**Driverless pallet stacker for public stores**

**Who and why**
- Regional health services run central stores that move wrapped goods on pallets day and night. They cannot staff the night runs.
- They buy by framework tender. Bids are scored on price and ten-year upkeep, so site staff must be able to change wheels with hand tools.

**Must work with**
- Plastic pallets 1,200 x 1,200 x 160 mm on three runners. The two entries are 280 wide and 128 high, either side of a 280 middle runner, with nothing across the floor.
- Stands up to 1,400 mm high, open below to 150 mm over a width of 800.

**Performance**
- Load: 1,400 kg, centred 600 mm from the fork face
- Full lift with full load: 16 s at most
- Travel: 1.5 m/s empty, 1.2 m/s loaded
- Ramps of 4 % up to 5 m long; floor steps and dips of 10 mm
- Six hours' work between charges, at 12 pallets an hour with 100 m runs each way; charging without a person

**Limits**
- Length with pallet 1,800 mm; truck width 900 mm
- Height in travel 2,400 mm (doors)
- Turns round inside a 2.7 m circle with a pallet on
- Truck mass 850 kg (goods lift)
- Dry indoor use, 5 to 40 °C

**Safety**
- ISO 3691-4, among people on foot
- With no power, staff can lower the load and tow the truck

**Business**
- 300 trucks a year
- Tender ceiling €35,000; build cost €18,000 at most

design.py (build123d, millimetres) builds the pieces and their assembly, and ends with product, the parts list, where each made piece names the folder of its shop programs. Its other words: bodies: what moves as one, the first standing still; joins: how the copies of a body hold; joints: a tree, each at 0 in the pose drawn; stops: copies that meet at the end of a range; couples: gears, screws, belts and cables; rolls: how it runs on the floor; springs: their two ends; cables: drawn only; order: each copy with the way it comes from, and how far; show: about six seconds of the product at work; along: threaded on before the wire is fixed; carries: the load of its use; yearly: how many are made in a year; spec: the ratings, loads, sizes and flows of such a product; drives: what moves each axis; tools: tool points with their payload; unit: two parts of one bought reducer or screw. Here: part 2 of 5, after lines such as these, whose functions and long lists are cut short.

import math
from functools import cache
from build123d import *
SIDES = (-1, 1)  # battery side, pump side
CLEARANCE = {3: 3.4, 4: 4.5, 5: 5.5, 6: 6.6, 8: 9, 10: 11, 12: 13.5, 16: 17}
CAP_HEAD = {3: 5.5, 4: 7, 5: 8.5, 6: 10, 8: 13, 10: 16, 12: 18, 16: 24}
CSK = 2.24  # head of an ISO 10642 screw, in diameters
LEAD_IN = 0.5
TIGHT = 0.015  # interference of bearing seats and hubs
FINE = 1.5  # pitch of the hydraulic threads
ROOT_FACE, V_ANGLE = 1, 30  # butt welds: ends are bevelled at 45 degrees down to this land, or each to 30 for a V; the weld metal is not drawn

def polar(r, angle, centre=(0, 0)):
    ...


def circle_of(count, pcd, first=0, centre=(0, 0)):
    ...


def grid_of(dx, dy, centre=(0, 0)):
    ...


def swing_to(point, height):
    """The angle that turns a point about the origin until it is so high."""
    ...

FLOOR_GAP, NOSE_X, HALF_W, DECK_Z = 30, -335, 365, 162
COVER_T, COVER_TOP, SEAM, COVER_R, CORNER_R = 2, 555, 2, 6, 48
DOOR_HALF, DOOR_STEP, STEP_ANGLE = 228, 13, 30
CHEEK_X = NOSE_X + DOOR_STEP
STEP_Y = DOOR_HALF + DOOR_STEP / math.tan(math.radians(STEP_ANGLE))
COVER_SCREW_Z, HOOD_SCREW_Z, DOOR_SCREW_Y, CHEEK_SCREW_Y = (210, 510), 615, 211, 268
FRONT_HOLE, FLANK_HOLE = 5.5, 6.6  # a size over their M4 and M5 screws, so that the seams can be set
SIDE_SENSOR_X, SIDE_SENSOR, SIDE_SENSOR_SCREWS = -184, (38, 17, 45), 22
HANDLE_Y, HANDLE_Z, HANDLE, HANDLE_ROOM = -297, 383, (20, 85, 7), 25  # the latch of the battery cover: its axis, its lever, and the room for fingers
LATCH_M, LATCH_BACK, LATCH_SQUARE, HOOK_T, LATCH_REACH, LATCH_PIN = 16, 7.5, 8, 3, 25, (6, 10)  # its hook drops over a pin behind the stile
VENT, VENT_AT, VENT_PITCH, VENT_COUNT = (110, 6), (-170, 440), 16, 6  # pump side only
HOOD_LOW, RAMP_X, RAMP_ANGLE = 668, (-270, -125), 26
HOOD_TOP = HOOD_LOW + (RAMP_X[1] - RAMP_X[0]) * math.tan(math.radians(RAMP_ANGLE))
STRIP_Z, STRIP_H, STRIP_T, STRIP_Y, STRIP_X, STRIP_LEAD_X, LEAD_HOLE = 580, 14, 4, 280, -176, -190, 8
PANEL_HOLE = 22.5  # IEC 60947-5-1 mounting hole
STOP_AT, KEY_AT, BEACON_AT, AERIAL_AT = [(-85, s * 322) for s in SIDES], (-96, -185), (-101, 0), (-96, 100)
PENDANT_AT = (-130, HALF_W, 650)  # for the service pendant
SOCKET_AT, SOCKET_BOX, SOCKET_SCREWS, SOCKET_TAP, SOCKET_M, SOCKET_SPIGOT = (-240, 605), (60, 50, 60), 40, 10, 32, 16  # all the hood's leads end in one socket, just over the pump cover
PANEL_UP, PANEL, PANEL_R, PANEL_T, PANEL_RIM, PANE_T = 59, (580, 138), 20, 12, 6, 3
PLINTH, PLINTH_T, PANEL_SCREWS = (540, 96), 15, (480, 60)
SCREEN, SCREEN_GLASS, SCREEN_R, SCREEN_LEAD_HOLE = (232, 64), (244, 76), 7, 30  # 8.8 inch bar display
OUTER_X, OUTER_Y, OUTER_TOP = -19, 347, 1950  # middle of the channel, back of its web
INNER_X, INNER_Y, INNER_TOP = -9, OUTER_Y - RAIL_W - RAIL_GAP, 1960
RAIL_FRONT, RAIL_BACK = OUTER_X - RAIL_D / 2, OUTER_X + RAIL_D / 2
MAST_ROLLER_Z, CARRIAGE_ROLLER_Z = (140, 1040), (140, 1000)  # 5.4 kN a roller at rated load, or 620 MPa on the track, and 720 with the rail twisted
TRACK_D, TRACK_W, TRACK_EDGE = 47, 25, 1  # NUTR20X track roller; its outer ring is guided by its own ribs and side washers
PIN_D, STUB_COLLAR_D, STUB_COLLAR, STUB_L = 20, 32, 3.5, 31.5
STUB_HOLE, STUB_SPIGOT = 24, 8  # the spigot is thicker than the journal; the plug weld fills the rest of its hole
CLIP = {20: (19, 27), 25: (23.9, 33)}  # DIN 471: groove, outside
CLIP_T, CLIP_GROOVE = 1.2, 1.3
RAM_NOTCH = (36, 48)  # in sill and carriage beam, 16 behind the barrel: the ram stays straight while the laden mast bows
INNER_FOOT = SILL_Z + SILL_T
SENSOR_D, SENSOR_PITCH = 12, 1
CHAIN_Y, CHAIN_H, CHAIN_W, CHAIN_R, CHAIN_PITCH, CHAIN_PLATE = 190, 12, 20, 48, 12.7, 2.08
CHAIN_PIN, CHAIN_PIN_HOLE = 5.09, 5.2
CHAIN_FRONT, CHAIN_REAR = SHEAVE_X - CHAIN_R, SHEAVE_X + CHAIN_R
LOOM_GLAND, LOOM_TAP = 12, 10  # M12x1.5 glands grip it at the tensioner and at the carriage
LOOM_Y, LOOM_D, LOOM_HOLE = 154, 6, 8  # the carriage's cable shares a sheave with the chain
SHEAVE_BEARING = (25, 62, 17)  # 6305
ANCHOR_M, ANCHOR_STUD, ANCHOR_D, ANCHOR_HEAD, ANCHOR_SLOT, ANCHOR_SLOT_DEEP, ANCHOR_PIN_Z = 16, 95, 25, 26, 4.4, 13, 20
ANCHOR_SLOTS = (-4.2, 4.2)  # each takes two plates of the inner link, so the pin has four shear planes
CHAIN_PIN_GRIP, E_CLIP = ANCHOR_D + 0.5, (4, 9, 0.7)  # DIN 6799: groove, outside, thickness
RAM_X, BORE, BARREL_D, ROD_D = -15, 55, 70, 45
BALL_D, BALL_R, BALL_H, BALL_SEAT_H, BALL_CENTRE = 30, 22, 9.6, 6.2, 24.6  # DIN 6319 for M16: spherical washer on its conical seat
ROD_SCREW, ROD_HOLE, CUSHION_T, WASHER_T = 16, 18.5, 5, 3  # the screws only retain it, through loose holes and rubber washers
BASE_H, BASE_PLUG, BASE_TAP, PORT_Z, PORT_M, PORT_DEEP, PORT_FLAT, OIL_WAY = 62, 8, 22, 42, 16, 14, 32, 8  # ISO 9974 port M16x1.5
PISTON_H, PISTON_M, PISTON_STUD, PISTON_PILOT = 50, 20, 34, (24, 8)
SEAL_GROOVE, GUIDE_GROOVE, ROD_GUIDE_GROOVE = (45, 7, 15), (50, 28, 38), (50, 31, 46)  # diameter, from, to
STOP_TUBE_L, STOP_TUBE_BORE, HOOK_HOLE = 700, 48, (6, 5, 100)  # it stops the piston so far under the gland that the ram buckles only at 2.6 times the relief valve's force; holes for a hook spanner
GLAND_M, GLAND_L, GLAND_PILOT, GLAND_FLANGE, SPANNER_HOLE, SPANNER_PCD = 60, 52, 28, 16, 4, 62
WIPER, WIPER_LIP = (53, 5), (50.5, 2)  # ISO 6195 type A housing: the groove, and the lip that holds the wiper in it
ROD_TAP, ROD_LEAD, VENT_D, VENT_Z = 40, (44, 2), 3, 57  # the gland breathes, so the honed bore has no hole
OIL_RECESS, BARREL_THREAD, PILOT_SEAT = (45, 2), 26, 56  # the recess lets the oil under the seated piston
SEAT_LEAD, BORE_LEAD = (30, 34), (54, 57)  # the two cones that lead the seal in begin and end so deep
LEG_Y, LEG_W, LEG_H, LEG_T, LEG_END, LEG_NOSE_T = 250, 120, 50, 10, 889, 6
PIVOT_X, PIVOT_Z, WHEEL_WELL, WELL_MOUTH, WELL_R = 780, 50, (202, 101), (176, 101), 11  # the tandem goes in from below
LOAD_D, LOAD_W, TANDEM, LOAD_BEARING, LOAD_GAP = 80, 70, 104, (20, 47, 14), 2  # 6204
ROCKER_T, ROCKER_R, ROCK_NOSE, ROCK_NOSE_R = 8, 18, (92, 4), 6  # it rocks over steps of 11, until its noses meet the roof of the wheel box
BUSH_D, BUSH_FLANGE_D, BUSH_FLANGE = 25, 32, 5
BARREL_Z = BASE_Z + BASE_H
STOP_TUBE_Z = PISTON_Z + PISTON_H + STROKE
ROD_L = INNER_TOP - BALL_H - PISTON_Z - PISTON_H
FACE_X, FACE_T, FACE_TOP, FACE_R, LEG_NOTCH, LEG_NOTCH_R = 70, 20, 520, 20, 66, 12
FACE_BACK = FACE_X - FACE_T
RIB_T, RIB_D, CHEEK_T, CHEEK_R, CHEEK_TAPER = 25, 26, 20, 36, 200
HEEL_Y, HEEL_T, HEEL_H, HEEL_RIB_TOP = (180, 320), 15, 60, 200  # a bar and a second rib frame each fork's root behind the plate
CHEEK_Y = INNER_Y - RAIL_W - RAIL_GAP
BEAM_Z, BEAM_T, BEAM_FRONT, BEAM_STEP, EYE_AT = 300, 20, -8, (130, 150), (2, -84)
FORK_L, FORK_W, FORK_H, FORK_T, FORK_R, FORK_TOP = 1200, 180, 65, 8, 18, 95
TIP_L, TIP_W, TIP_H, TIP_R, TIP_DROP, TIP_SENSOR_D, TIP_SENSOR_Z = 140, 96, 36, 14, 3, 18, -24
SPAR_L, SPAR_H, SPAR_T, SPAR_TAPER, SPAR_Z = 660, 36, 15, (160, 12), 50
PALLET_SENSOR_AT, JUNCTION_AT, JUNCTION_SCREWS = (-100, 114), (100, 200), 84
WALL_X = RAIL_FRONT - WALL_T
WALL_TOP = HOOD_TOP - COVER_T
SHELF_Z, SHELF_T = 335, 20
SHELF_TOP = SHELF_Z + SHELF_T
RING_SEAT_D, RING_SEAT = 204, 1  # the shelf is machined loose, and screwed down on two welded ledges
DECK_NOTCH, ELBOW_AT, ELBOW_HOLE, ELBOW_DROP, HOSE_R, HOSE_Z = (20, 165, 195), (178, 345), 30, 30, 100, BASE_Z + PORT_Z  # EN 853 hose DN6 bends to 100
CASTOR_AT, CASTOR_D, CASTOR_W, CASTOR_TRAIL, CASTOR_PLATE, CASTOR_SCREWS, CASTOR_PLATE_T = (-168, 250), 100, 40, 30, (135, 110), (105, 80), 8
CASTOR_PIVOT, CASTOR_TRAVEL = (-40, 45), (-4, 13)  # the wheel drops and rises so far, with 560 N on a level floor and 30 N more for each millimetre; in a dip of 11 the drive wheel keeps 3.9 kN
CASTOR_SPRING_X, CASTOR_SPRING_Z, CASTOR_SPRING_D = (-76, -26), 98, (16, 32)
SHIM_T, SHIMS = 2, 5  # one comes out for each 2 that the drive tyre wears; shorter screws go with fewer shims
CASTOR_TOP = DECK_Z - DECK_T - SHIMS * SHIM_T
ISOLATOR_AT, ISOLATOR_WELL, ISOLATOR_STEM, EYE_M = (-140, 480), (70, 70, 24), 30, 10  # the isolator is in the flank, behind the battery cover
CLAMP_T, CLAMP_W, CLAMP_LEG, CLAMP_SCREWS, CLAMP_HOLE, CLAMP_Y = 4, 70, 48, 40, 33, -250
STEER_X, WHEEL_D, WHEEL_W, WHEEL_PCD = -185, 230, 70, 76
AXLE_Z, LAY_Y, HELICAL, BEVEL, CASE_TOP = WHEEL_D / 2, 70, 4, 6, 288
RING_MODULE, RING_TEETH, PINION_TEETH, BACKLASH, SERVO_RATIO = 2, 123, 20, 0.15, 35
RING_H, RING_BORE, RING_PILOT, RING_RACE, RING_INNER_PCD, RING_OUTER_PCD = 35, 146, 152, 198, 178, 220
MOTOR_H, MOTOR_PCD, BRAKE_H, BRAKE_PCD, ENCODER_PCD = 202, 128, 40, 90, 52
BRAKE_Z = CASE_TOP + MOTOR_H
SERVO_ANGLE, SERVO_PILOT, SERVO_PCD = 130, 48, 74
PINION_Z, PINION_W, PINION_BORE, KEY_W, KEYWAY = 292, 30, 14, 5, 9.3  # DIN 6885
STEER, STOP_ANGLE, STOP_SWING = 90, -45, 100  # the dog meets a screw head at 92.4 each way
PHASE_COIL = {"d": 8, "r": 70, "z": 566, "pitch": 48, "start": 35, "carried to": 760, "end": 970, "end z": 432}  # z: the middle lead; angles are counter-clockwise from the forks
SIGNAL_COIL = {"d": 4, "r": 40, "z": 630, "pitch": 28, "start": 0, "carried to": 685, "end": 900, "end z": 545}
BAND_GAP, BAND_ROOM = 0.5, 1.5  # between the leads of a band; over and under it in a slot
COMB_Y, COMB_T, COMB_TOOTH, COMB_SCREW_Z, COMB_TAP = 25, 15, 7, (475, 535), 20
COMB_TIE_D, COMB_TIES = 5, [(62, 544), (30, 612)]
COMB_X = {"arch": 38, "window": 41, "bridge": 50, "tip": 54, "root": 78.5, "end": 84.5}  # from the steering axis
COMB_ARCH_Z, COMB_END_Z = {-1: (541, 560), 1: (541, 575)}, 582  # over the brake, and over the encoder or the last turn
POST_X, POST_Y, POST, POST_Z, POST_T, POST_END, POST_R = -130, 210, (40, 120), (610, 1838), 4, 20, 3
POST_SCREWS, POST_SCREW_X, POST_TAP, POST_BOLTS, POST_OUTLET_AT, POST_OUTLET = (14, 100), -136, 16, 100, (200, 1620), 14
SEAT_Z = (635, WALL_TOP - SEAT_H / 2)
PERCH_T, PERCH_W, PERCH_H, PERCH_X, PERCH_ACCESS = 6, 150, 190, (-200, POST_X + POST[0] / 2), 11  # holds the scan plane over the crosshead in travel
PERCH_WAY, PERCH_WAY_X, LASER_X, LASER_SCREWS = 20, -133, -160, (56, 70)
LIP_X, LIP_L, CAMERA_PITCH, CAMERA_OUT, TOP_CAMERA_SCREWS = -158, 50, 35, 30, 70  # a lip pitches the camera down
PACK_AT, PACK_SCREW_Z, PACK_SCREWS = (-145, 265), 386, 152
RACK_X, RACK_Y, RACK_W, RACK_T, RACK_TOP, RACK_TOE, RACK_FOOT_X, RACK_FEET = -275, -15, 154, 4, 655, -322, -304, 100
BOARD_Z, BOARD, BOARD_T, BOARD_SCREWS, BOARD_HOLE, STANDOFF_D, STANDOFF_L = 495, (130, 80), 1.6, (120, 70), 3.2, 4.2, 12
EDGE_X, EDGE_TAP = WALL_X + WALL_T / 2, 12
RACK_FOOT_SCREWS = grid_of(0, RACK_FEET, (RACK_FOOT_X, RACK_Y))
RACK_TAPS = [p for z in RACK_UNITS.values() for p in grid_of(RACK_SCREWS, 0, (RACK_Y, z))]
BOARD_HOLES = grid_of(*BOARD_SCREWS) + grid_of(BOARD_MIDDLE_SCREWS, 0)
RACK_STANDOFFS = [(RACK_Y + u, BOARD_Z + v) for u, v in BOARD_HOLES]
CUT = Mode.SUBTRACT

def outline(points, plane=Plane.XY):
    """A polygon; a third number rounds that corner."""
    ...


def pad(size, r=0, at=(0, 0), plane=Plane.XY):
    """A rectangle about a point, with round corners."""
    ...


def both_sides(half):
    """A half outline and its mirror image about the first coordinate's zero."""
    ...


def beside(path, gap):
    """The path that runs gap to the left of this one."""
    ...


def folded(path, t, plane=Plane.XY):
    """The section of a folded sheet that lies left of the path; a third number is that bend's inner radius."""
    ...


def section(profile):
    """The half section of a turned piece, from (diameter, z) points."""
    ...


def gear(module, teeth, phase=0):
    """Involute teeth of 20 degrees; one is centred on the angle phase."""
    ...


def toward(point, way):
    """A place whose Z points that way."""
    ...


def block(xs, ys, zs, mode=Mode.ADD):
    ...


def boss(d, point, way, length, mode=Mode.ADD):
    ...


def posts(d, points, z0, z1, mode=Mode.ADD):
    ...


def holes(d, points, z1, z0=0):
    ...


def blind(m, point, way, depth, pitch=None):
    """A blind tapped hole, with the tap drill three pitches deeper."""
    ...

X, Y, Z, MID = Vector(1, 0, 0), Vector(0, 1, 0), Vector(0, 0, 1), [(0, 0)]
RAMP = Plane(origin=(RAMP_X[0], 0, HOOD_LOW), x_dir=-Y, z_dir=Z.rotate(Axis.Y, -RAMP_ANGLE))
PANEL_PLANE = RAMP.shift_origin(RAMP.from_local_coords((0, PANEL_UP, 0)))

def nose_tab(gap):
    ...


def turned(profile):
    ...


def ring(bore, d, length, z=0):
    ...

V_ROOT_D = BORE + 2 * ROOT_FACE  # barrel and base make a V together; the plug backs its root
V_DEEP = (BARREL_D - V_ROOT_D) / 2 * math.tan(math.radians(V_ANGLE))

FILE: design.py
BARREL_L, STOP_TUBE_TOP, GLAND_MINOR = STOP_TUBE_Z + GLAND_L - BARREL_Z, STOP_TUBE_L + GLAND_L, 58.4
GLAND_BORE, GLAND_PILOT_D, GLAND_NECK, SPANNER_DEEP = ROD_D + 0.5, PILOT_SEAT - 0.05, (57.6, 5), 6
HOOK_HOLES = [(s * BARREL_D / 2, 0, HOOK_HOLE[2]) for s in SIDES]
WIPER_Z = GLAND_L + GLAND_FLANGE - WIPER_LIP[1] - WIPER[1]


def mouth(top):
    """The threaded mouth of a tube, with the seat of the pilot."""
    cone, seat = SEAT_LEAD
    return [(BARREL_D, top), (GLAND_M + 2 * LEAD_IN, top), (GLAND_M, top - LEAD_IN), (GLAND_M, top - BARREL_THREAD), (GLAND_MINOR, top - BARREL_THREAD), (GLAND_MINOR, top - cone),
            (PILOT_SEAT, top - seat), (PILOT_SEAT, top - BORE_LEAD[0])]


def plug():
    """The pilot and thread that go into such a mouth."""
    neck, relief = GLAND_NECK
    return [(GLAND_PILOT_D - 2 * LEAD_IN, 0), (GLAND_PILOT_D, LEAD_IN), (GLAND_PILOT_D, GLAND_PILOT), (neck, GLAND_PILOT), (GLAND_M, GLAND_PILOT + 1.2), (GLAND_M, GLAND_L - relief),
            (neck, GLAND_L - relief), (neck, GLAND_L), (BARREL_D, GLAND_L)]


@cache
def make_cylinder_barrel():
    return turned([(BORE, 0), (V_ROOT_D, 0), (BARREL_D, V_DEEP), *mouth(BARREL_L), (BORE, BARREL_L - BORE_LEAD[1])])


@cache
def make_stop_tube():
    with BuildPart() as p:
        revolve(section([(STOP_TUBE_BORE, 0), *plug(), *mouth(STOP_TUBE_TOP), (STOP_TUBE_BORE, STOP_TUBE_TOP - BORE_LEAD[0])]), Axis.Z)
        for point in HOOK_HOLES:
            boss(HOOK_HOLE[0], point, X * -point[0], HOOK_HOLE[1], CUT)
    return p.part


@cache
def make_gland():
    """Its pilot centres it in the stop tube, and a guide ring carries the rod."""
    top, (groove, a, b), c = GLAND_L + GLAND_FLANGE, ROD_GUIDE_GROOVE, LEAD_IN
    outside = [*plug(), (BARREL_D, top - c), (BARREL_D - 2 * c, top)]
    wiper = [(WIPER_LIP[0] + 2 * c, top), (WIPER_LIP[0], top - c), (WIPER_LIP[0], WIPER_Z + WIPER[1]), (WIPER[0], WIPER_Z + WIPER[1]), (WIPER[0], WIPER_Z)]
    inside = [*wiper, (GLAND_BORE, WIPER_Z), (GLAND_BORE, b), (groove, b), (groove, a), (GLAND_BORE, a),
              (GLAND_BORE, c), (GLAND_BORE + 2 * c, 0)]
    with BuildPart() as p:
        revolve(section(outside + inside), Axis.Z)
        holes(SPANNER_HOLE, circle_of(2, SPANNER_PCD), top, top - SPANNER_DEEP)
        boss(VENT_D, (0, 0, VENT_Z), Y, BARREL_D, CUT)
    return p.part


PISTON_D, PISTON_NECK, PISTON_PILOT_D = BORE - 0.5, (16.4, 6), PISTON_PILOT[0] - 0.04
PISTON_THREAD_Z = PISTON_H + PISTON_PILOT[1] + PISTON_NECK[1]


@cache
def make_piston():
    top, neck, pilot = PISTON_H + PISTON_STUD, PISTON_NECK[0], PISTON_H + PISTON_PILOT[1]
    grooves = [p for d, a, b in (SEAL_GROOVE, GUIDE_GROOVE) for p in ((PISTON_D, a), (d, a), (d, b), (PISTON_D, b))]
    return turned([(0, 0), (PISTON_D - 2, 0), (PISTON_D, 1), *grooves, (PISTON_D, PISTON_H - LEAD_IN), (PISTON_D - 2 * LEAD_IN, PISTON_H), (PISTON_PILOT_D, PISTON_H), (PISTON_PILOT_D, pilot - LEAD_IN),
                   (PISTON_PILOT_D - 2 * LEAD_IN, pilot), (neck, pilot), (neck, PISTON_THREAD_Z), (PISTON_M, PISTON_THREAD_Z), (PISTON_M, top - 1.8), (neck, top), (0, top)])


ROD_SOCKET = PISTON_PILOT[1] + 2


@cache
def make_piston_rod():
    socket, c = PISTON_PILOT[0], LEAD_IN
    with BuildPart() as p:
        revolve(section([(0, ROD_SOCKET + 0.3 * socket), (socket, ROD_SOCKET), (socket, c), (socket + 2 * c, 0), (ROD_D, 0), (ROD_D, ROD_L - ROD_LEAD[1]), (ROD_LEAD[0], ROD_L), (0, ROD_L)]), Axis.Z)
        blind(PISTON_M, (0, 0, 0), Z, ROD_TAP)
        blind(ROD_SCREW, (0, 0, ROD_L), -Z, ROD_TAP)
    return p.part


# ---------------------------------------------------------------- carriage and forks

FACE_TAPS, FACE_TAP = grid_of(JUNCTION_SCREWS, 0, JUNCTION_AT), 10
HEEL_Z = FORK_TOP - FORK_T


@cache
def make_carriage_plate():
    inside, outside = LEG_Y - LEG_NOTCH, LEG_Y + LEG_NOTCH
    with BuildPart() as p:
        extrude(outline(both_sides([(inside, FLOOR_GAP), (inside, HEEL_Z, LEG_NOTCH_R), (outside, HEEL_Z, LEG_NOTCH_R), (outside, FLOOR_GAP), (OUTER_Y, FLOOR_GAP), (OUTER_Y, FACE_TOP, FACE_R)])), FACE_T)
        holes(SENSOR_D, [PALLET_SENSOR_AT], FACE_T)
        for x, y in FACE_TAPS:
            blind(5, (x, y, 0), Z, FACE_TAP)
    return p.part


CHEEK_HOLES = [(INNER_X, z) for z in CARRIAGE_ROLLER_Z]


@cache
def make_carriage_cheek():
    front, rear, top, heel = INNER_X - CHEEK_R, INNER_X + CHEEK_R, CARRIAGE_ROLLER_Z[1] + CHEEK_R, FACE_BACK - HEEL_T
    with BuildPart() as p:
        extrude(outline([(front, INNER_FOOT, 10), (rear, INNER_FOOT, 6), (heel, HEEL_Z + 2), (heel, HEEL_Z + HEEL_H), (FACE_BACK, HEEL_Z + HEEL_H), (FACE_BACK, FACE_TOP - 8),
                         (rear, FACE_TOP + CHEEK_TAPER, 30), (rear, top, 20), (front, top, 20)]), CHEEK_T)
        holes(STUB_HOLE, CHEEK_HOLES, CHEEK_T)
    return p.part


@cache
def make_carriage_rib():
    front, top = FACE_BACK - RIB_D, FACE_TOP - FACE_R
    with BuildPart() as p:
        extrude(outline([(front, FLOOR_GAP, 5), (FACE_BACK, FLOOR_GAP), (FACE_BACK, top), (front, top, 12)]), RIB_T)
    return p.part


@cache
def make_heel_rib():
    front = FACE_BACK - RIB_D
    with BuildPart() as p:
        extrude(outline([(front, FLOOR_GAP, 5), (FACE_BACK, FLOOR_GAP), (FACE_BACK, HEEL_RIB_TOP), (FACE_BACK - 8, HEEL_RIB_TOP), (front, HEEL_Z + HEEL_H, 30)]), RIB_T)
    return p.part


@cache
def make_heel_bar():
    with BuildPart() as p:
        extrude(pad((HEEL_Y[1] - HEEL_Y[0], HEEL_H), at=(0, HEEL_Z + HEEL_H / 2)), HEEL_T)
    return p.part


BEAM_HOLES = [(CHAIN_REAR, s * CHAIN_Y) for s in SIDES]


@cache
def make_carriage_beam():
    y = CHEEK_Y - CHEEK_T
    half = [(RAM_NOTCH[1], RAM_NOTCH[0], 15), (RAM_NOTCH[1], BEAM_FRONT, 6), (BEAM_STEP[0], BEAM_FRONT), (BEAM_STEP[1], 0, 20), (y, 0), (y, FACE_BACK)]
    with BuildPart() as p:
        extrude(outline([(x, y, *r) for y, x, *r in both_sides(half)]), BEAM_T)
        holes(CLEARANCE[ANCHOR_M], BEAM_HOLES, BEAM_T)
        holes(5, [EYE_AT], BEAM_T)
        holes(LOOM_GLAND - FINE, [(CHAIN_REAR, LOOM_Y)], BEAM_T)
        holes(LOOM_GLAND, [(CHAIN_REAR, LOOM_Y)], BEAM_T, BEAM_T - LOOM_TAP)
    return p.part


FORK_BEVEL, SPAR_BEVEL = FORK_T - ROOT_FACE, SPAR_T - ROOT_FACE


@cache
def make_fork(bevelled=True):
    """Both ends are bevelled from outside."""
    y = FORK_W / 2
    with BuildPart() as p:
        extrude(outline(both_sides([(y, -FORK_H), (y, 0, FORK_R + FORK_T)]), Plane.YZ), FORK_L - TIP_L)
        if bevelled:
            chamfer([e for end in p.faces().filter_by(Axis.X) for e in end.edges().sort_by(Axis.Z)[1:]], FORK_BEVEL)
        extrude(outline(both_sides([(y - FORK_T, -FORK_H), (y - FORK_T, -FORK_T, FORK_R)]), Plane.YZ), FORK_L - TIP_L, mode=CUT)
    return p.part


def tip_body(wall):
    """The fork tip as a solid, or with a wall the hollow under it."""
    def arch(x):
        f = x / TIP_L
        mix = lambda root, nose: root + (nose - root) * f
        half, top, r = mix(FORK_W, TIP_W) / 2 - wall, -TIP_DROP * f - wall, mix(FORK_R + FORK_T, TIP_R) - wall
        return outline(both_sides([(half, -mix(FORK_H, TIP_H + TIP_DROP) - wall), (half, top, r)]), Plane.YZ.offset(x))

    with BuildPart() as p:
        loft([arch(-wall), arch(TIP_L - wall)], ruled=True)
        fillet([e for e in p.faces().sort_by(Axis.X)[-1].edges() if e.center().Z > -TIP_H], 2 if wall else 5)
    return p.part


@cache
def make_fork_tip():
    with BuildPart() as p:
        add(tip_body(0))
        add(tip_body(FORK_T), mode=CUT)
        boss(TIP_SENSOR_D, (TIP_L, 0, TIP_SENSOR_Z), -X, FORK_T, CUT)
    return p.part


@cache
def make_fork_spar(bevelled=True):
    """Its root is bevelled on the side away from the fork's flank: the two make a K, which is welded from both sides."""
    (taper, end), half = SPAR_TAPER, SPAR_H / 2
    with BuildPart() as p:
        extrude(outline([(x, y) for y, x in both_sides([(half, 0), (half, SPAR_L - taper), (end / 2, SPAR_L)])]), SPAR_T)
        if bevelled:
            chamfer(p.edges().group_by(Axis.X)[0].sort_by(Axis.Z)[-1], SPAR_BEVEL)
    return p.part


# ---------------------------------------------------------------- load wheels and steering

AXLES = [(s * TANDEM / 2, LOAD_D / 2 - PIVOT_Z) for s in SIDES]


@cache
def make_rocker_plate():
    (x, z), r, tip, top = AXLES[1], ROCKER_R, ROCK_NOSE[0] + ROCK_NOSE_R, ROCK_NOSE[1] + ROCK_NOSE_R
    with BuildPart() as p:
        extrude(outline(both_sides([(x + r, z - r, 16), (tip, top - 14, 5), (tip, top, ROCK_NOSE_R), (x + 8, top, 20), (r, r + 4, 20)])), ROCKER_T)
        holes(BUSH_D, MID, ROCKER_T)
        holes(PIN_D, AXLES, ROCKER_T)
    return p.part


BUSH_FIT, BUSH_BORE = BUSH_D + 0.06, PIN_D + 0.1  # the bore closes by 0.05 as it is pressed in


@cache
def make_rocker_bush():
    c = LEAD_IN
    return turned([(BUSH_BORE, -ROCKER_T), (BUSH_FIT - 2 * c, -ROCKER_T), (BUSH_FIT, c - ROCKER_T), (BUSH_FIT, 0), (BUSH_FLANGE_D, 0), (BUSH_FLANGE_D, BUSH_FLANGE),
                   (BUSH_BORE + 2 * c, BUSH_FLANGE), (BUSH_BORE, BUSH_FLANGE - c)])


@cache
def make_castor_shim():
    with BuildPart() as p:
        extrude(pad(CASTOR_PLATE, 10), SHIM_T)
        holes(CLEARANCE[10], grid_of(*CASTOR_SCREWS), SHIM_T)
    return p.part


@cache
def make_steering_pinion():
    with BuildPart() as p:
        extrude(gear(RING_MODULE, PINION_TEETH), PINION_W, dir=Z)
        holes(PINION_BORE, MID, PINION_W)
        block((0, KEYWAY), (-KEY_W / 2, KEY_W / 2), (0, PINION_W), CUT)
    return p.part


def band(coil):
    """Half the height of a coil's three leads."""
    return 1.5 * coil["d"] + BAND_GAP


def coil_z(coil, angle):
    """The height of the middle lead; past the last slot it sinks faster, to its outlet."""
    on_pitch = lambda a: coil["z"] - coil["pitch"] * (a - coil["start"]) / 360
    share = max(angle - coil["carried to"], 0) / (coil["end"] - coil["carried to"])
    return on_pitch(angle) - share * (on_pitch(coil["end"]) - coil["end z"])


COMB_TAPS = [(WALL_X - STEER_X, z, COMB_T / 2) for z in COMB_SCREW_Z]


def lead_comb(side):
    """It arches over the brake. The phases slide in the slots of its legs, the signal leads over its bridge and through its window."""
    x, wall, (low, high), slot, window = COMB_X, WALL_X - STEER_X, COMB_ARCH_Z[side], band(PHASE_COIL) + BAND_ROOM, band(SIGNAL_COIL) + BAND_ROOM
    near = math.degrees(math.asin(side * (COMB_Y + COMB_T / 2) / PHASE_COIL["r"]))
    slots = {1: [coil_z(PHASE_COIL, near + 360 * turn) for turn in (1, 2)], -1: [coil_z(PHASE_COIL, 180 - near + 360 * turn) for turn in (0, 1)]}
    signal = lambda u, turn, rise: (u, coil_z(SIGNAL_COIL, 180 - side * (90 + math.degrees(u / SIGNAL_COIL["r"])) + 360 * turn) + rise)
    foot, shoulder = {s: zs[-1] - slot - COMB_TOOTH for s, zs in slots.items()}, PHASE_COIL["z"] - band(PHASE_COIL) - BAND_GAP
    leg = lambda s: [(s * x["arch"], high, 3), (s * x["arch"], low), (s * x["tip"], low), (s * x["tip"], foot[s])]
    with BuildPart() as p:
        extrude(outline([*leg(1), (wall, foot[1]), (wall, shoulder), (x["bridge"], shoulder, 3), signal(x["bridge"], 0, -window), signal(-x["bridge"], 0, -window),
                         (-x["bridge"], COMB_END_Z, 3), (-x["end"], COMB_END_Z, 6), (-x["end"], foot[-1], 3), *leg(-1)[::-1]]), COMB_T)
        for s, z in [(s, z) for s, zs in slots.items() for z in zs]:
            extrude(outline([(0, z - slot), (s * x["root"], z - slot, 3), (s * x["root"], z + slot, 3), (0, z + slot)]), COMB_T, mode=CUT)
        extrude(outline([(*signal(s * x["window"], 1, rise * window), 3) for s, rise in ((-1, -1), (1, -1), (1, 1), (-1, 1))]), COMB_T, mode=CUT)
        if side > 0:
            holes(COMB_TIE_D, COMB_TIES, COMB_T)
        for point in COMB_TAPS:
            blind(6, point, -X, COMB_TAP)
    return p.part


@cache
def make_lead_comb_a():
    return lead_comb(-1)


@cache
def make_lead_comb_b():
    return lead_comb(1)


# ---------------------------------------------------------------- covers

def side_cover(side):
    low = DECK_Z + SEAM
    with BuildPart() as p:
        extrude(folded([(0, HALF_W), (CHEEK_X, HALF_W, CORNER_R), (CHEEK_X, STEP_Y + 1)], COVER_T, Plane.XY.offset(low)), COVER_TOP - low)
        flank = Plane.XZ.offset(-HALF_W)
        extrude(pad((SIDE_SENSOR[0] + 2 * SEAM, 2 * (SIDE_SENSOR[2] + SEAM)), 4, (SIDE_SENSOR_X, DECK_Z), flank), COVER_T, mode=CUT)
        if side > 0:
            for z in COVER_SCREW_Z:
                boss(FLANK_HOLE, (EDGE_X, HALF_W, z), -Y, COVER_T, CUT)
                boss(FRONT_HOLE, (CHEEK_X, CHEEK_SCREW_Y, z), X, COVER_T, CUT)
            for k in range(VENT_COUNT):
                extrude(pad(VENT, 2.5, (VENT_AT[0], VENT_AT[1] + k * VENT_PITCH), flank), COVER_T, mode=CUT)
        else:
            boss(LATCH_M + 0.3, (CHEEK_X, -HANDLE_Y, HANDLE_Z), X, COVER_T, CUT)
            mirror(about=Plane.XZ, mode=Mode.REPLACE)
    return p.part


@cache
def make_battery_cover():
    return side_cover(-1)


@cache
def make_pump_cover():
    return side_cover(1)


@cache
def make_latch_hook():
    """It reaches along -X, with its slot open toward -Y."""
    r, near, far = LATCH_PIN[0] / 2, 6 - LATCH_REACH, -LATCH_REACH - LATCH_PIN[0] / 2 - 0.3
    with BuildPart() as p:
        extrude(outline([(9, -9, 8), (9, 9, 8), (far - 6, 9, 6), (far - 6, -7, 2), (far, -7, 1), (far, r, 1), (near, r, 1), (near, -9, 2)]), HOOK_T)
        extrude(pad((LATCH_SQUARE + 0.2, LATCH_SQUARE + 0.2)), HOOK_T, mode=CUT)
    return p.part


DOOR_SCREWS = [(NOSE_X, s * DOOR_SCREW_Y, z) for s in SIDES for z in COVER_SCREW_Z]


@cache
def make_front_cover():
    low, (x, y) = DECK_Z + SEAM, polar(DOOR_STEP / math.sin(math.radians(STEP_ANGLE)) - SEAM, 90 - STEP_ANGLE, (NOSE_X, DOOR_HALF))
    with BuildPart() as p:
        extrude(folded([(x, y), (NOSE_X, DOOR_HALF, COVER_R), (NOSE_X, -DOOR_HALF, COVER_R), (x, -y)], COVER_T, Plane.XY.offset(low)), COVER_TOP - low)
        extrude(nose_tab(SEAM), COVER_T, mode=CUT)
        for point in DOOR_SCREWS:
            boss(FRONT_HOLE, point, X, COVER_T, CUT)
    return p.part


HOOD_HALF = [(0, HALF_W), (CHEEK_X, HALF_W, CORNER_R), (CHEEK_X, STEP_Y, COVER_R), (NOSE_X, DOOR_HALF, COVER_R)]
HOOD_PATH = HOOD_HALF + [(x, -y, *r) for x, y, *r in HOOD_HALF[::-1]]
LID_PATH = [(0, HOOD_TOP), (RAMP_X[1], HOOD_TOP, COVER_R), (RAMP_X[0], HOOD_LOW, COVER_R), (NOSE_X, HOOD_LOW)]


@cache
def make_hood_wall():
    low = COVER_TOP + SEAM
    rear, crest, dip, front = beside(LID_PATH, COVER_T)
    with BuildPart() as p:
        extrude(folded(HOOD_PATH, COVER_T, Plane.XY.offset(low)), HOOD_TOP - low)
        extrude(outline([rear, crest, (*dip[:2], COVER_R + COVER_T), front, (NOSE_X, HOOD_TOP), (0, HOOD_TOP)], Plane.XZ), HALF_W, both=True, mode=CUT)
        for s in SIDES:
            boss(FLANK_HOLE, (EDGE_X, s * HALF_W, HOOD_SCREW_Z), -s * Y, COVER_T, CUT)
            boss(FRONT_HOLE, (CHEEK_X, s * CHEEK_SCREW_Y, HOOD_SCREW_Z), X, COVER_T, CUT)
            boss(LEAD_HOLE, (STRIP_LEAD_X, s * HALF_W, STRIP_Z), -s * Y, COVER_T, CUT)
        boss(PANEL_HOLE, PENDANT_AT, -Y, COVER_T, CUT)
        for x, z in grid_of(SOCKET_SCREWS, 0, SOCKET_AT):
            boss(CLEARANCE[4], (x, HALF_W, z), -Y, COVER_T, CUT)
    return p.part


@cache
def make_hood_lid():
    plan = [(x, y, r[0] + COVER_T * (abs(y) != STEP_Y)) if r else (x, y) for x, y, *r in HOOD_PATH]
    slot = (POST_Y - POST[1] / 2 - SEAM, POST_Y + POST[1] / 2 + SEAM)
    slot_up = (POST_X - POST[0] / 2 - SEAM - RAMP_X[0]) / math.cos(math.radians(RAMP_ANGLE)) - COVER_T
    with BuildPart() as p:
        extrude(folded(LID_PATH, COVER_T, Plane.XZ), HALF_W, both=True)
        extrude(outline(plan), HOOD_TOP + 1, mode=Mode.INTERSECT)
        block((RAIL_FRONT - 1, 0), (-OUTER_Y - SEAM, OUTER_Y + SEAM), (HOOD_LOW, HOOD_TOP), CUT)
        extrude(pad((slot[1] - slot[0], 200), 3, (-POST_Y, slot_up + 100), RAMP), 60, both=True, mode=CUT)
        holes(PANEL_HOLE, [*STOP_AT, KEY_AT, BEACON_AT, AERIAL_AT], HOOD_TOP, WALL_TOP)
        for d, points in ((CLEARANCE[5], grid_of(*PANEL_SCREWS)), (SCREEN_LEAD_HOLE, MID)):
            for point in points:
                boss(d, PANEL_PLANE.from_local_coords(point), -RAMP.z_dir, COVER_T, CUT)
    return p.part


SCREEN_WINDOW = (SCREEN[0] + 2, SCREEN[1] + 2)
RECESS, RECESS_R = (PANEL[0] - 2 * PANEL_RIM, PANEL[1] - 2 * PANEL_RIM), PANEL_R - PANEL_RIM
PANEL_EDGE = 2


@cache
def make_panel_plinth():
    with BuildPart() as p:
        extrude(pad(PLINTH, 15), PLINTH_T)
        extrude(pad(SCREEN_WINDOW, SCREEN_R), PLINTH_T, mode=CUT)
        holes(CLEARANCE[5], grid_of(*PANEL_SCREWS), PLINTH_T)
    return p.part


@cache
def make_panel_frame():
    with BuildPart() as p:
        extrude(pad(PANEL, PANEL_R), PANEL_T)
        chamfer(p.edges().group_by(Axis.Z)[-1], PANEL_EDGE)
        extrude(pad(RECESS, RECESS_R, plane=Plane.XY.offset(PANEL_T)), -PANE_T, mode=CUT)
        extrude(pad(SCREEN_WINDOW, SCREEN_R), PANEL_T, mode=CUT)
        holes(5, grid_of(*PANEL_SCREWS), PANEL_T)
    return p.part


@cache
def make_panel_pane():
    with BuildPart() as p:
        extrude(pad((RECESS[0] - 2, RECESS[1] - 2), RECESS_R - 1), PANE_T)
        extrude(pad((SCREEN_GLASS[0] + 1, SCREEN_GLASS[1] + 1), 3), PANE_T, mode=CUT)
    return p.part


# ---------------------------------------------------------------- post and brackets

POST_L = POST_Z[1] - POST_Z[0]
POST_HOLLOW = both_sides([(POST[0] / 2 - POST_T, s * (POST[1] / 2 - POST_END)) for s in SIDES])  # the bolts pass through the solid ends
POST_BOLT_HOLES = [(-POST[0] / 2, s * POST_BOLTS / 2, z - POST_Z[0]) for s in SIDES for z in SEAT_Z]
POST_OUTLET_HOLE = (POST[0] / 2, POST_OUTLET_AT[0] - POST_Y, POST_OUTLET_AT[1] - POST_Z[0])
PERCH_SCREWS = grid_of(*POST_SCREWS, (POST_SCREW_X, 0))
POST_TAPS = [(x - POST_X, y) for x, y in PERCH_SCREWS]


@cache
def make_post():
    with BuildPart() as p:
        extrude(pad(POST, POST_R), POST_L)
        extrude(outline(POST_HOLLOW), POST_L, mode=CUT)
        for point in POST_BOLT_HOLES:
            boss(CLEARANCE[8], point, X, POST[0], CUT)
        boss(POST_OUTLET, POST_OUTLET_HOLE, -X, POST_T, CUT)
        for x, y in POST_TAPS:
            blind(6, (x, y, POST_L), -Z, POST_TAP)
    return p.part


LIP = Plane(Pos(LIP_X, 0, 0) * Rot(0, -CAMERA_PITCH, 0))
CAMERA_SCREWS = grid_of(0, TOP_CAMERA_SCREWS, (-CAMERA_OUT, 0))


@cache
def make_laser_bracket():
    front, rear = PERCH_X
    with BuildPart() as p:
        extrude(folded([polar(-LIP_L, CAMERA_PITCH, (LIP_X, 0)), (LIP_X, 0, PERCH_T), (rear, 0, PERCH_T), (rear, PERCH_H, PERCH_T), (front, PERCH_H)], PERCH_T, Plane.XZ), PERCH_W / 2, both=True)
        fillet(p.edges().filter_by(Axis.Z).group_by(Axis.X)[0] + p.edges().filter_by(Axis(LIP.origin, LIP.z_dir)), 12)
        holes(CLEARANCE[6], PERCH_SCREWS, PERCH_T)
        holes(PERCH_ACCESS, PERCH_SCREWS, PERCH_H, PERCH_H - PERCH_T)
        holes(PERCH_WAY, [(PERCH_WAY_X, 0)], PERCH_H)
        holes(5, grid_of(*LASER_SCREWS, (LASER_X, 0)), PERCH_H, PERCH_H - PERCH_T)
        for point in CAMERA_SCREWS:
            boss(CLEARANCE[5], LIP.from_local_coords(point), LIP.z_dir, PERCH_T, CUT)
    return p.part


@cache
def make_battery_clamp():
    with BuildPart() as p:
        extrude(folded([(-CLAMP_LEG, 0), (0, 0, CLAMP_T), (0, CLAMP_LEG)], CLAMP_T, Plane.XZ), CLAMP_W / 2, both=True)
        holes(CLEARANCE[8], grid_of(0, CLAMP_SCREWS, (-CLAMP_HOLE, 0)), CLAMP_T)
        for y, z in grid_of(CLAMP_SCREWS, 0, (0, CLAMP_HOLE)):
            boss(CLEARANCE[8], (0, y, z), -X, CLAMP_T, CUT)
    return p.part

@cache
def make_electronics_plate():
    back = RACK_X + RACK_T
    with BuildPart() as p:
        extrude(folded([(RACK_TOE, SHELF_TOP), (back, SHELF_TOP, 6), (back, RACK_TOP)], RACK_T, Plane.XZ.offset(-RACK_Y)), RACK_W / 2, both=True)
        fillet(p.edges().filter_by(Axis.X).group_by(Axis.Z)[-1], 6)
        holes(CLEARANCE[6], RACK_FOOT_SCREWS, SHELF_TOP + RACK_T, SHELF_TOP)
        for d, points in ((4, RACK_TAPS), (STANDOFF_D, RACK_STANDOFFS)):
            for y, z in points:
                boss(d, (RACK_X, y, z), X, RACK_T, CUT)
    return p.part


@cache
def make_interface_board():
    with BuildPart() as p:
        extrude(pad(BOARD), BOARD_T)
        holes(BOARD_HOLE, BOARD_HOLES, BOARD_T)
    return p.part


# ---------------------------------------------------------------- bought: standard parts

RUN = 0.04  # between the fixed and the turning part of a bought unit


def hexagon(across, z0, z1, mode=Mode.ADD):
    extrude(outline(circle_of(6, across / math.cos(math.pi / 6)), Plane.XY.offset(z0)), z1 - z0, mode=mode)


@cache
def make_screw(name):
    standard, size = name.split(" M")
    d, length = map(int, size.split("x"))
    shank = [(0, -length), (0.8 * d, -length), (d, 0.1 * d - length)]
    top, head = {"ISO4762": (d, [(d, 0), (CAP_HEAD[d], 0), (CAP_HEAD[d], 0.9 * d), (CAP_HEAD[d] - 0.2 * d, d)]),
                 "ISO7380": (0.55 * d, [(d, 0), (1.9 * d, 0), (1.9 * d, 0.08 * d), (1.6 * d, 0.32 * d), (0.8 * d, 0.55 * d)]),
                 "ISO10642": (0, [(d, (1 - CSK) * d / 2), (CSK * d, 0)])}[standard]
    with BuildPart() as p:
        revolve(section(shank + head + [(0, top)]), Axis.Z)
        hexagon(d * (0.8 if standard == "ISO4762" else 0.6), top - 0.4 * d, top, CUT)
    return p.part


@cache
def make_set_screw(d, length):
    with BuildPart() as p:
        revolve(section([(0, -length), (0.88 * d, -length), (d, 0.06 * d - length), (d, 0), (0, 0)]), Axis.Z)
        hexagon(d / 2, -0.4 * d, 0, CUT)
    return p.part


@cache
def make_eye_bolt():
    with BuildPart() as p:
        revolve(section([(0, -17), (EYE_M, -17), (EYE_M, 0), (25, 0), (25, 4), (18, 8), (0, 8)]), Axis.Z)
        with Locations(toward((0, 0, 22.5), X)):
            Torus(17.5, 4.8)
    return p.part


@cache
def make_ball_washer():
    with BuildPart() as p:
        with Locations((0, 0, BALL_CENTRE)):
            Sphere(BALL_R)
        posts(BALL_D, MID, 0, BALL_H, Mode.INTERSECT)
        holes(CLEARANCE[ROD_SCREW], MID, BALL_H)
    return p.part


@cache
def make_ball_seat():
    bore, slope = 19, math.radians(30)
    apex = BALL_CENTRE - BALL_R / math.cos(slope)
    return turned([(bore, 0), (BALL_D, 0), (BALL_D, BALL_SEAT_H), (2 * (BALL_SEAT_H - apex) / math.tan(slope), BALL_SEAT_H), (bore, apex + bore / 2 * math.tan(slope))])


@cache
def make_nut(m, across, height):
    with BuildPart() as p:
        hexagon(across, 0, height)
        holes(m, MID, height)
    return p.part


@cache
def make_dowel(d, length):
    return turned([(0, 0), (0.8 * d, 0), (d, 0.1 * d), (d, length - 0.1 * d), (0.8 * d, length), (0, length)])


@cache
def make_circlip(d):
    groove, outside = CLIP[d]
    with BuildPart() as p:
        posts(outside, MID, 0, CLIP_T)
        holes(groove, MID, CLIP_T)
        block((0, outside), (-1.5, 1.5), (0, CLIP_T), CUT)
    return p.part


@cache
def make_guide_ring(bore, d, length):
    with BuildPart() as p:
        add(ring(bore, d, length))
        block((0, d), (-1, 1), (0, length), CUT)
    return p.part


@cache
def make_piston_seal():
    """Its lips face the oil; the outer one is drawn as it stands before it is fitted."""
    groove, lip = SEAL_GROOVE[0], 1.6
    return turned([(groove, 7), (groove, 0), (groove + 3, 0), (groove + 5, 3), (BORE - 2.5, 0), (BORE + lip, 0), (BORE + lip, 4), (BORE - 0.4, 7)])


@cache
def make_wiper():
    """It is folded to go into its groove; its lip is drawn as it stands before the rod goes in."""
    (d, heel), neck, top = WIPER, WIPER_LIP[0] - 0.5, WIPER[1] + WIPER_LIP[1] + 1
    return turned([(ROD_D + 1, 0), (d, 0), (d, heel), (neck, heel), (neck, top - 2), (ROD_D + 1, top), (ROD_D - 0.4, top), (ROD_D + 1, heel)])


@cache
def make_grommet(bore, hole, wall):
    """Pushed in until its barb springs out behind the wall."""
    return turned([(bore, -2), (hole + 4, -2), (hole + 4, 0), (hole, 0), (hole, wall), (hole + 1.2, wall), (hole - 1, wall + 2), (bore, wall + 2)])


@cache
def make_bush(hole, wall):
    """Lines a cable hole; its flange is inside."""
    bore = min(hole - 3, 6)
    return turned([(bore, -2), (hole + 4, -2), (hole + 4, 0), (hole, 0), (hole, wall), (bore, wall)])


@cache
def make_loom_gland():
    with BuildPart() as p:
        revolve(section([(0, -8), (LOOM_GLAND, -8), (LOOM_GLAND, 5.5), (16.8, 5.5), (16.8, 16), (12, 22), (0, 22)]), Axis.Z)
        hexagon(15, 0, 3.5)
        holes(LOOM_D + 0.2, MID, 22, -8)
    return p.part


@cache
def make_chain_pin():
    shank, grip, (groove, _, t) = CHAIN_PIN, CHAIN_PIN_GRIP, E_CLIP
    return turned([(0, -1.5), (8, -1.5), (8, 0), (shank, 0), (shank, grip), (groove, grip), (groove, grip + t + 0.05), (shank, grip + t + 0.05), (shank, grip + 2.5), (0, grip + 2.5)])


@cache
def make_chain_end():
    """The last two links of a chain, laced four and four, about the anchor's pin."""
    link = lambda z, y: pad((CHAIN_H, CHAIN_PITCH + CHAIN_H), CHAIN_H / 2 - 0.1, (0, z + CHAIN_PITCH / 2), Plane.XZ.offset(y))
    with BuildPart() as p:
        for y in ANCHOR_SLOTS:
            extrude(link(0, y), CHAIN_PLATE, both=True)
            extrude(link(CHAIN_PITCH, 1.75 * y), CHAIN_PLATE / 2, both=True)
        extrude(link(CHAIN_PITCH, 0), CHAIN_PLATE, both=True)
        for z in (CHAIN_PITCH, 2 * CHAIN_PITCH):
            boss(CHAIN_PIN, (0, -CHAIN_W / 2, z), Y, CHAIN_W)
        boss(CHAIN_PIN + 0.04, (0, -CHAIN_W / 2, 0), Y, CHAIN_W, CUT)
    return p.part


@cache
def make_sheave_bearing(outer):
    """One ring of a 6305."""
    (bore, d, wide), gap = SHEAVE_BEARING, RUN * outer
    race = [(37 + gap, 0), (37 + gap, 4 - gap), (52 + gap, 4 - gap), (52 + gap, wide - 4 + gap), (37 + gap, wide - 4 + gap), (37 + gap, wide)]
    return turned([*race, (d if outer else bore, wide), (d if outer else bore, 0)])


@cache
def make_track_roller(outer):
    """A ring of a NUTR20X; the inner one has its side washers. The rollers are left off"""
    gap, low, high = RUN * outer, 0.5 * outer, TRACK_W - 0.5 * outer
    race = [(34 + gap, low), (34 + gap, 3 + gap), (27 + gap, 3 + gap), (27 + gap, TRACK_W - 3 - gap), (34 + gap, TRACK_W - 3 - gap), (34 + gap, high)]
    return turned([*race, *[(TRACK_D, z, TRACK_EDGE) if outer else (PIN_D, z) for z in (high, low)]])


@cache
def make_ring(bore, d, length):
    return ring(bore, d, length)


# ---------------------------------------------------------------- bought: drive unit, about the steering axis

CROWN_D, BEVEL_D, HELICAL_D, INPUT_D, MOTOR_SHAFT = 132, 22, 112, 27.6, 19  # pitch bodies; the teeth are left off
MOTOR_SCREWS, RING_SCREWS, WHEEL_SCREWS = circle_of(4, MOTOR_PCD, 45), circle_of(6, RING_OUTER_PCD), circle_of(5, WHEEL_PCD, 90)
BRAKE_SCREWS, ENCODER_SCREWS = circle_of(3, BRAKE_PCD), circle_of(2, ENCODER_PCD, 90)
RELEASE_SCREWS, RELEASE_TAP, RELEASE_PARKED = circle_of(2, 98, 90), 24, 1  # two screws are parked on washers; turned right in without them, they free the disc, and a dead truck can be towed
STOP_HEAD_AT = polar(RING_OUTER_PCD / 2, STOP_ANGLE)


@cache
def make_gearbox_housing():
    with BuildPart() as p:
        boss(156, (0, 40, AXLE_Z), Y, 65)
        fillet(p.edges().filter_by(GeomType.CIRCLE), 8)
        boss(80, (0, 12, AXLE_Z), Y, 30)
        extrude(pad((80, 60), 15, (0, 73), Plane.XY.offset(AXLE_Z)), 125)
        posts(260, MID, 238, CASE_TOP)
        boss(140, (0, 46, AXLE_Z), Y, 38, CUT)
        boss(62, (0, 12, AXLE_Z), Y, 89, CUT)
        holes(42, [(0, LAY_Y)], 246, 160)
        holes(115, [(0, LAY_Y)], 273, 246)
        holes(40, MID, CASE_TOP, 246)
        holes(80, MID, CASE_TOP, CASE_TOP - 4)
        holes(6, MOTOR_SCREWS, CASE_TOP, CASE_TOP - 13)
        holes(8, RING_SCREWS, CASE_TOP, CASE_TOP - 13)
    return p.part


@cache
def make_wheel_shaft():
    shaft = 30 - RUN
    with BuildPart() as p:
        revolve(section([(0, -8), (50, -8), (50, 0), (100, 0), (100, 11), (shaft, 11), (shaft, 48), (CROWN_D, 48), (CROWN_D, LAY_Y - BEVEL_D / 2 - 1),
                         (84, LAY_Y - BEVEL_D / 2 - 1), (80, 55), (44, 55), (44, 70), (shaft, 70), (shaft, 100), (0, 100)]), Axis.Z)
        holes(10, WHEEL_SCREWS, 11)
    return p.part


@cache
def make_layshaft():
    shaft = 20 - RUN
    return turned([(0, 156), (16, 156), (BEVEL_D, 181), (shaft, 183), (shaft, 250), (HELICAL_D, 250), (HELICAL_D, 270), (0, 270)])


@cache
def make_input_pinion():
    return turned([(0, 250), (INPUT_D, 250), (INPUT_D, 270), (25, 270), (25, 282), (MOTOR_SHAFT - TIGHT, 282), (MOTOR_SHAFT - TIGHT, 257), (0, 257)])


@cache
def make_wheel_hub():
    w = WHEEL_W / 2
    with BuildPart() as p:
        revolve(section([(50, -10), (166, -10, 6), (166, -w), (184, -w), (184, w), (166, w), (166, 0, 6), (50, 0)]), Axis.Z)
        holes(CLEARANCE[10], WHEEL_SCREWS, 0, -10)
    return p.part


def tyre(bore, d, width, r):
    return turned([(bore, -width / 2), (d, -width / 2, r), (d, width / 2, r), (bore, width / 2)])


@cache
def make_drive_tyre():
    return tyre(184, WHEEL_D, WHEEL_W, 6)


def outlet(coil, base, inner, angle, half, lead=0):
    """The sector of a case that a coil ends in, about its middle lead or the one so many above."""
    z, outer = coil["end z"] + lead * (coil["d"] + BAND_GAP) - base, coil["r"] + coil["d"] / 2 + 1
    revolve(Rot(0, 0, coil["end"]) * outline([(inner, z - half), (outer, z - half), (outer, z + half), (inner, z + half)], Plane.XZ), Axis.Z, angle)


@cache
def make_motor_case():
    with BuildPart() as p:
        revolve(section([(47, -3), (80, -3), (80, 0), (142, 0), (142, 10), (114, 10), (114, MOTOR_H), (47, MOTOR_H), (47, MOTOR_H - 18), (104, MOTOR_H - 18), (104, 18), (47, 18)]), Axis.Z)
        outlet(PHASE_COIL, CASE_TOP, 54, 40, band(PHASE_COIL) + 4)  # terminal box
        holes(CLEARANCE[6], MOTOR_SCREWS, 10)
        holes(5, BRAKE_SCREWS, MOTOR_H, MOTOR_H - 14)
    return p.part


@cache
def make_motor_stator():
    return turned([(61, 42), (70, 42), (70, 26, 4), (96, 26, 4), (96, 42), (104, 42), (104, 160), (96, 160), (96, 176, 4), (70, 176, 4), (70, 160), (61, 160)])


@cache
def make_motor_rotor():
    shaft, top = 20 - RUN, MOTOR_H + BRAKE_H
    return turned([(0, -30), (MOTOR_SHAFT, -30), (MOTOR_SHAFT, -4), (shaft, -4), (shaft, 16), (26, 16), (26, 42), (60, 42), (60, 160), (26, 160), (26, MOTOR_H - 16), (shaft, MOTOR_H - 16),
                   (shaft, MOTOR_H + 2), (15, MOTOR_H + 2), (15, top + 4), (8, top + 4), (8, top + 12), (0, top + 12)])


@cache
def make_brake_body():
    with BuildPart() as p:
        revolve(section([(30, 0), (108, 0), (108, BRAKE_H, 1), (30, BRAKE_H), (30, 12.3), (76, 12.3), (76, 3.7), (30, 3.7)]), Axis.Z)
        outlet(SIGNAL_COIL, BRAKE_Z, 33, 20, 6.5, lead=-2)
        holes(CLEARANCE[5], BRAKE_SCREWS, BRAKE_H)
        holes(3, ENCODER_SCREWS, BRAKE_H, BRAKE_H - 9)
        holes(5, RELEASE_SCREWS, BRAKE_H, BRAKE_H - RELEASE_TAP)
    return p.part


@cache
def make_encoder_case():
    with BuildPart() as p:
        revolve(section([(30, 0), (60, 0), (60, 3), (42, 3), (42, 22, 3), (0, 22), (0, 13), (30, 13)]), Axis.Z)
        outlet(SIGNAL_COIL, BRAKE_Z + BRAKE_H, 18, 20, 4.4, lead=0.5)
        holes(CLEARANCE[3], ENCODER_SCREWS, 3)
    return p.part


RING_PHASE = SERVO_ANGLE + 180 / RING_TEETH  # a gap faces the pinion
RING_SCREW_Z = RING_H - 9


@cache
def make_ring_gear():
    with BuildPart() as p:
        extrude(gear(RING_MODULE, RING_TEETH, RING_PHASE), RING_H, dir=Z)
        holes(RING_RACE + RUN, MID, RING_H)
        holes(CLEARANCE[8], RING_SCREWS, RING_H)
        holes(14.5, RING_SCREWS, RING_H, RING_SCREW_Z)
        holes(8, [STOP_HEAD_AT], RING_H, RING_H - 20)
    return p.part


RING_INNER_H = SHELF_Z + RING_SEAT - CASE_TOP


@cache
def make_ring_inner():
    with BuildPart() as p:
        revolve(section([(RING_BORE, 4), (RING_RACE, 4), (RING_RACE, RING_INNER_H), (RING_PILOT - 0.1, RING_INNER_H), (RING_PILOT - 0.1, RING_INNER_H + 4), (RING_BORE, RING_INNER_H + 4)]), Axis.Z)
        holes(10, circle_of(6, RING_INNER_PCD, 30), RING_INNER_H, 12)
    return p.part


SERVO_END, SERVO_KEY = PINION_Z - SHELF_TOP, (4, 22)


@cache
def make_servo_case():
    with BuildPart() as p:
        revolve(section([(0, -30), (SERVO_PILOT - 0.05, -30), (SERVO_PILOT - 0.05, 0), (86, 0), (86, 8), (62, 8), (62, 78), (54, 78), (54, 210, 4), (0, 210)]), Axis.Z)
        extrude(pad((60, 60), 10, plane=Plane.XY.offset(78)), 108)
        revolve(section([(0, -30), (20 + RUN, -30), (20 + RUN, 9), (52, 9), (52, 70), (12 + RUN, 70), (12 + RUN, 92), (33, 92), (33, 172), (12 + RUN, 172), (12 + RUN, 211), (0, 211)]), Axis.Z, mode=CUT)
        holes(CLEARANCE[5], circle_of(4, SERVO_PCD), 8)
    return p.part


@cache
def make_servo_output():
    with BuildPart() as p:
        revolve(section([(0, SERVO_END + 0.5), (PINION_BORE - 0.02, SERVO_END + 0.5), (PINION_BORE - 0.02, SERVO_END + PINION_W), (20, SERVO_END + PINION_W), (20, 10), (50, 10), (50, 66), (14, 66), (14, 36), (0, 36)]), Axis.Z)
        block((4, KEYWAY), (-KEY_W / 2, KEY_W / 2), (SERVO_END + SERVO_KEY[0], SERVO_END + sum(SERVO_KEY)), CUT)
        holes(5, MID, SERVO_END + 18, SERVO_END)
    return p.part


@cache
def make_servo_key():
    with BuildPart() as p:
        block((4, 4 + KEY_W), (-KEY_W / 2, KEY_W / 2), (SERVO_KEY[0], sum(SERVO_KEY)))
    return p.part


@cache
def make_servo_rotor():
    """A key in its upper end steers a dead truck."""
    with BuildPart() as p:
        revolve(section([(0, 38), (12, 38), (12, 95), (32, 95), (32, 169), (12, 169), (12, 209), (0, 209)]), Axis.Z)
        hexagon(6, 200, 209, CUT)
    return p.part


# ---------------------------------------------------------------- bought: passive wheels

CASTOR_UNDER, CASTOR_CROWN, CASTOR_ARM_Y, CASTOR_LEG_Y, CASTOR_BUFFER, CASTOR_ARM_TOP = CASTOR_TOP - CASTOR_PLATE_T, (118, 124), (21, 25), (25.5, 30), 15, 114
CASTOR_REACH = (CASTOR_TRAIL - CASTOR_PIVOT[0], CASTOR_D / 2 - CASTOR_PIVOT[1])
CASTOR_SWING = [swing_to(CASTOR_REACH, CASTOR_REACH[1] + rise) for rise in CASTOR_TRAVEL]
CASTOR_SPRING_L = CASTOR_SPRING_X[1] - CASTOR_SPRING_X[0]


@cache
def make_castor_plate():
    with BuildPart() as p:
        extrude(pad(CASTOR_PLATE, 10, plane=Plane.XY.offset(CASTOR_UNDER)), CASTOR_PLATE_T)
        posts(72, MID, CASTOR_CROWN[1], CASTOR_UNDER)
        posts(24, MID, *CASTOR_CROWN)
        holes(CLEARANCE[10], grid_of(*CASTOR_SCREWS), CASTOR_TOP, CASTOR_UNDER)
    return p.part


@cache
def make_castor_fork():
    """A bar behind the arm ends the wheel's drop, and a pin inside the spring its rise."""
    (low, high), (inside, outside), (px, pz), (back, face), (drop, rise) = CASTOR_CROWN, CASTOR_LEG_Y, CASTOR_PIVOT, CASTOR_SPRING_X, map(math.radians, CASTOR_SWING)
    buffer_end = px + (face - px - (CASTOR_SPRING_Z + CASTOR_BUFFER / 2 - pz) * math.sin(rise)) / math.cos(rise)
    bar = px + (face + 6 - px) * math.cos(drop) - (CASTOR_ARM_TOP - pz) * math.sin(drop)
    leg = [(back - 6, low), (0, low), (px + 14, pz - 12, 10), (px - 14, pz - 12, 10), (back - 6, 78)]
    with BuildPart() as p:
        extrude(outline([(back - 6, -outside), (36, -outside, 25), (36, outside, 25), (back - 6, outside)], Plane.XY.offset(low)), high - low - RUN)
        for y in (outside, -inside):
            extrude(outline(leg, Plane.XZ.offset(-y)), outside - inside)
        block((back - 6, back), (-inside, inside), (78, low))
        block((bar, bar + 6), (-inside, inside), (108, low))
        boss(CASTOR_BUFFER, (back, 0, CASTOR_SPRING_Z), X, buffer_end - back)
        boss(10, (px, -inside, pz), Y, 2 * inside)
        holes(24 + RUN, MID, high, low)
    return p.part


@cache
def make_castor_arm():
    """A bell crank: as the wheel rises, its upright squeezes the spring."""
    (inside, outside), (px, pz), face, axle = CASTOR_ARM_Y, CASTOR_PIVOT, CASTOR_SPRING_X[1], CASTOR_D / 2
    crank = [(px - 12, pz - 12, 10), (CASTOR_TRAIL + 12, axle - 12, 10), (CASTOR_TRAIL + 12, axle + 12, 10), (face + 24, 72, 15), (face + 6, 104), (face, 104), (face, 76), (px - 12, pz + 12, 10)]
    with BuildPart() as p:
        for y in (outside, -inside):
            extrude(outline(crank, Plane.XZ.offset(-y)), outside - inside)
        block((face, face + 6), (-inside, inside), (78, CASTOR_ARM_TOP))
        boss(12, (CASTOR_TRAIL, -inside, axle), Y, 2 * inside)
        boss(10 + RUN, (px, -outside, pz), Y, 2 * outside, CUT)
    return p.part


@cache
def make_castor_wheel():
    return tyre(12 + RUN, CASTOR_D, CASTOR_W, 6)


@cache
def make_roller_core():
    end, (_, seat, wide) = LOAD_W / 2, LOAD_BEARING
    half = [(60, end), (seat - TIGHT, end), (seat - TIGHT, end - wide), (40, end - wide)]
    return turned(half + [(d, -z) for d, z in half[::-1]])


@cache
def make_roller_tyre():
    return tyre(60, LOAD_D, LOAD_W, 3)


# ---------------------------------------------------------------- bought: hydraulics and battery

BLOCK_Z, PACK_BACK = (320, 370), WALL_X - PACK_AT[0]
PACK_TIES, PUMP_TIES, CARTRIDGE_AT = circle_of(2, 92, 90), circle_of(2, 46, 0), (-60, 30, 345)
PACK_PORT = (PACK_BACK, ELBOW_AT[0] - PACK_AT[1], ELBOW_AT[1])
HAND_VALVE_AT, HAND_VALVE_DEEP = (-35, 60, 345), 20  # opened by hand, it lets the forks down with the power off; it is behind the pump cover


@cache
def make_valve_block():
    with BuildPart() as p:
        block((-60, PACK_BACK), (-107, 60), BLOCK_Z)
        block((PACK_BACK - 10, PACK_BACK), (-88, 88), (BLOCK_Z[0], 400))
        boss(22, (-60, -60, 345), -X, 34)  # relief valve
        boss(PORT_M, PACK_PORT, -X, PORT_DEEP, CUT)
        boss(OIL_WAY, PACK_PORT, -X, 40, CUT)
        holes(20, MID, BLOCK_Z[1], BLOCK_Z[0])
        holes(6, PACK_TIES, BLOCK_Z[1], BLOCK_Z[1] - 18)
        holes(8, PUMP_TIES, BLOCK_Z[0] + 18, BLOCK_Z[0])
        boss(20, CARTRIDGE_AT, X, 26, CUT)
        boss(10, HAND_VALVE_AT, -Y, HAND_VALVE_DEEP, CUT)
        for y, z in grid_of(PACK_SCREWS, 0, (0, PACK_SCREW_Z)):
            boss(CLEARANCE[10], (PACK_BACK, y, z), -X, 10, CUT)
    return p.part
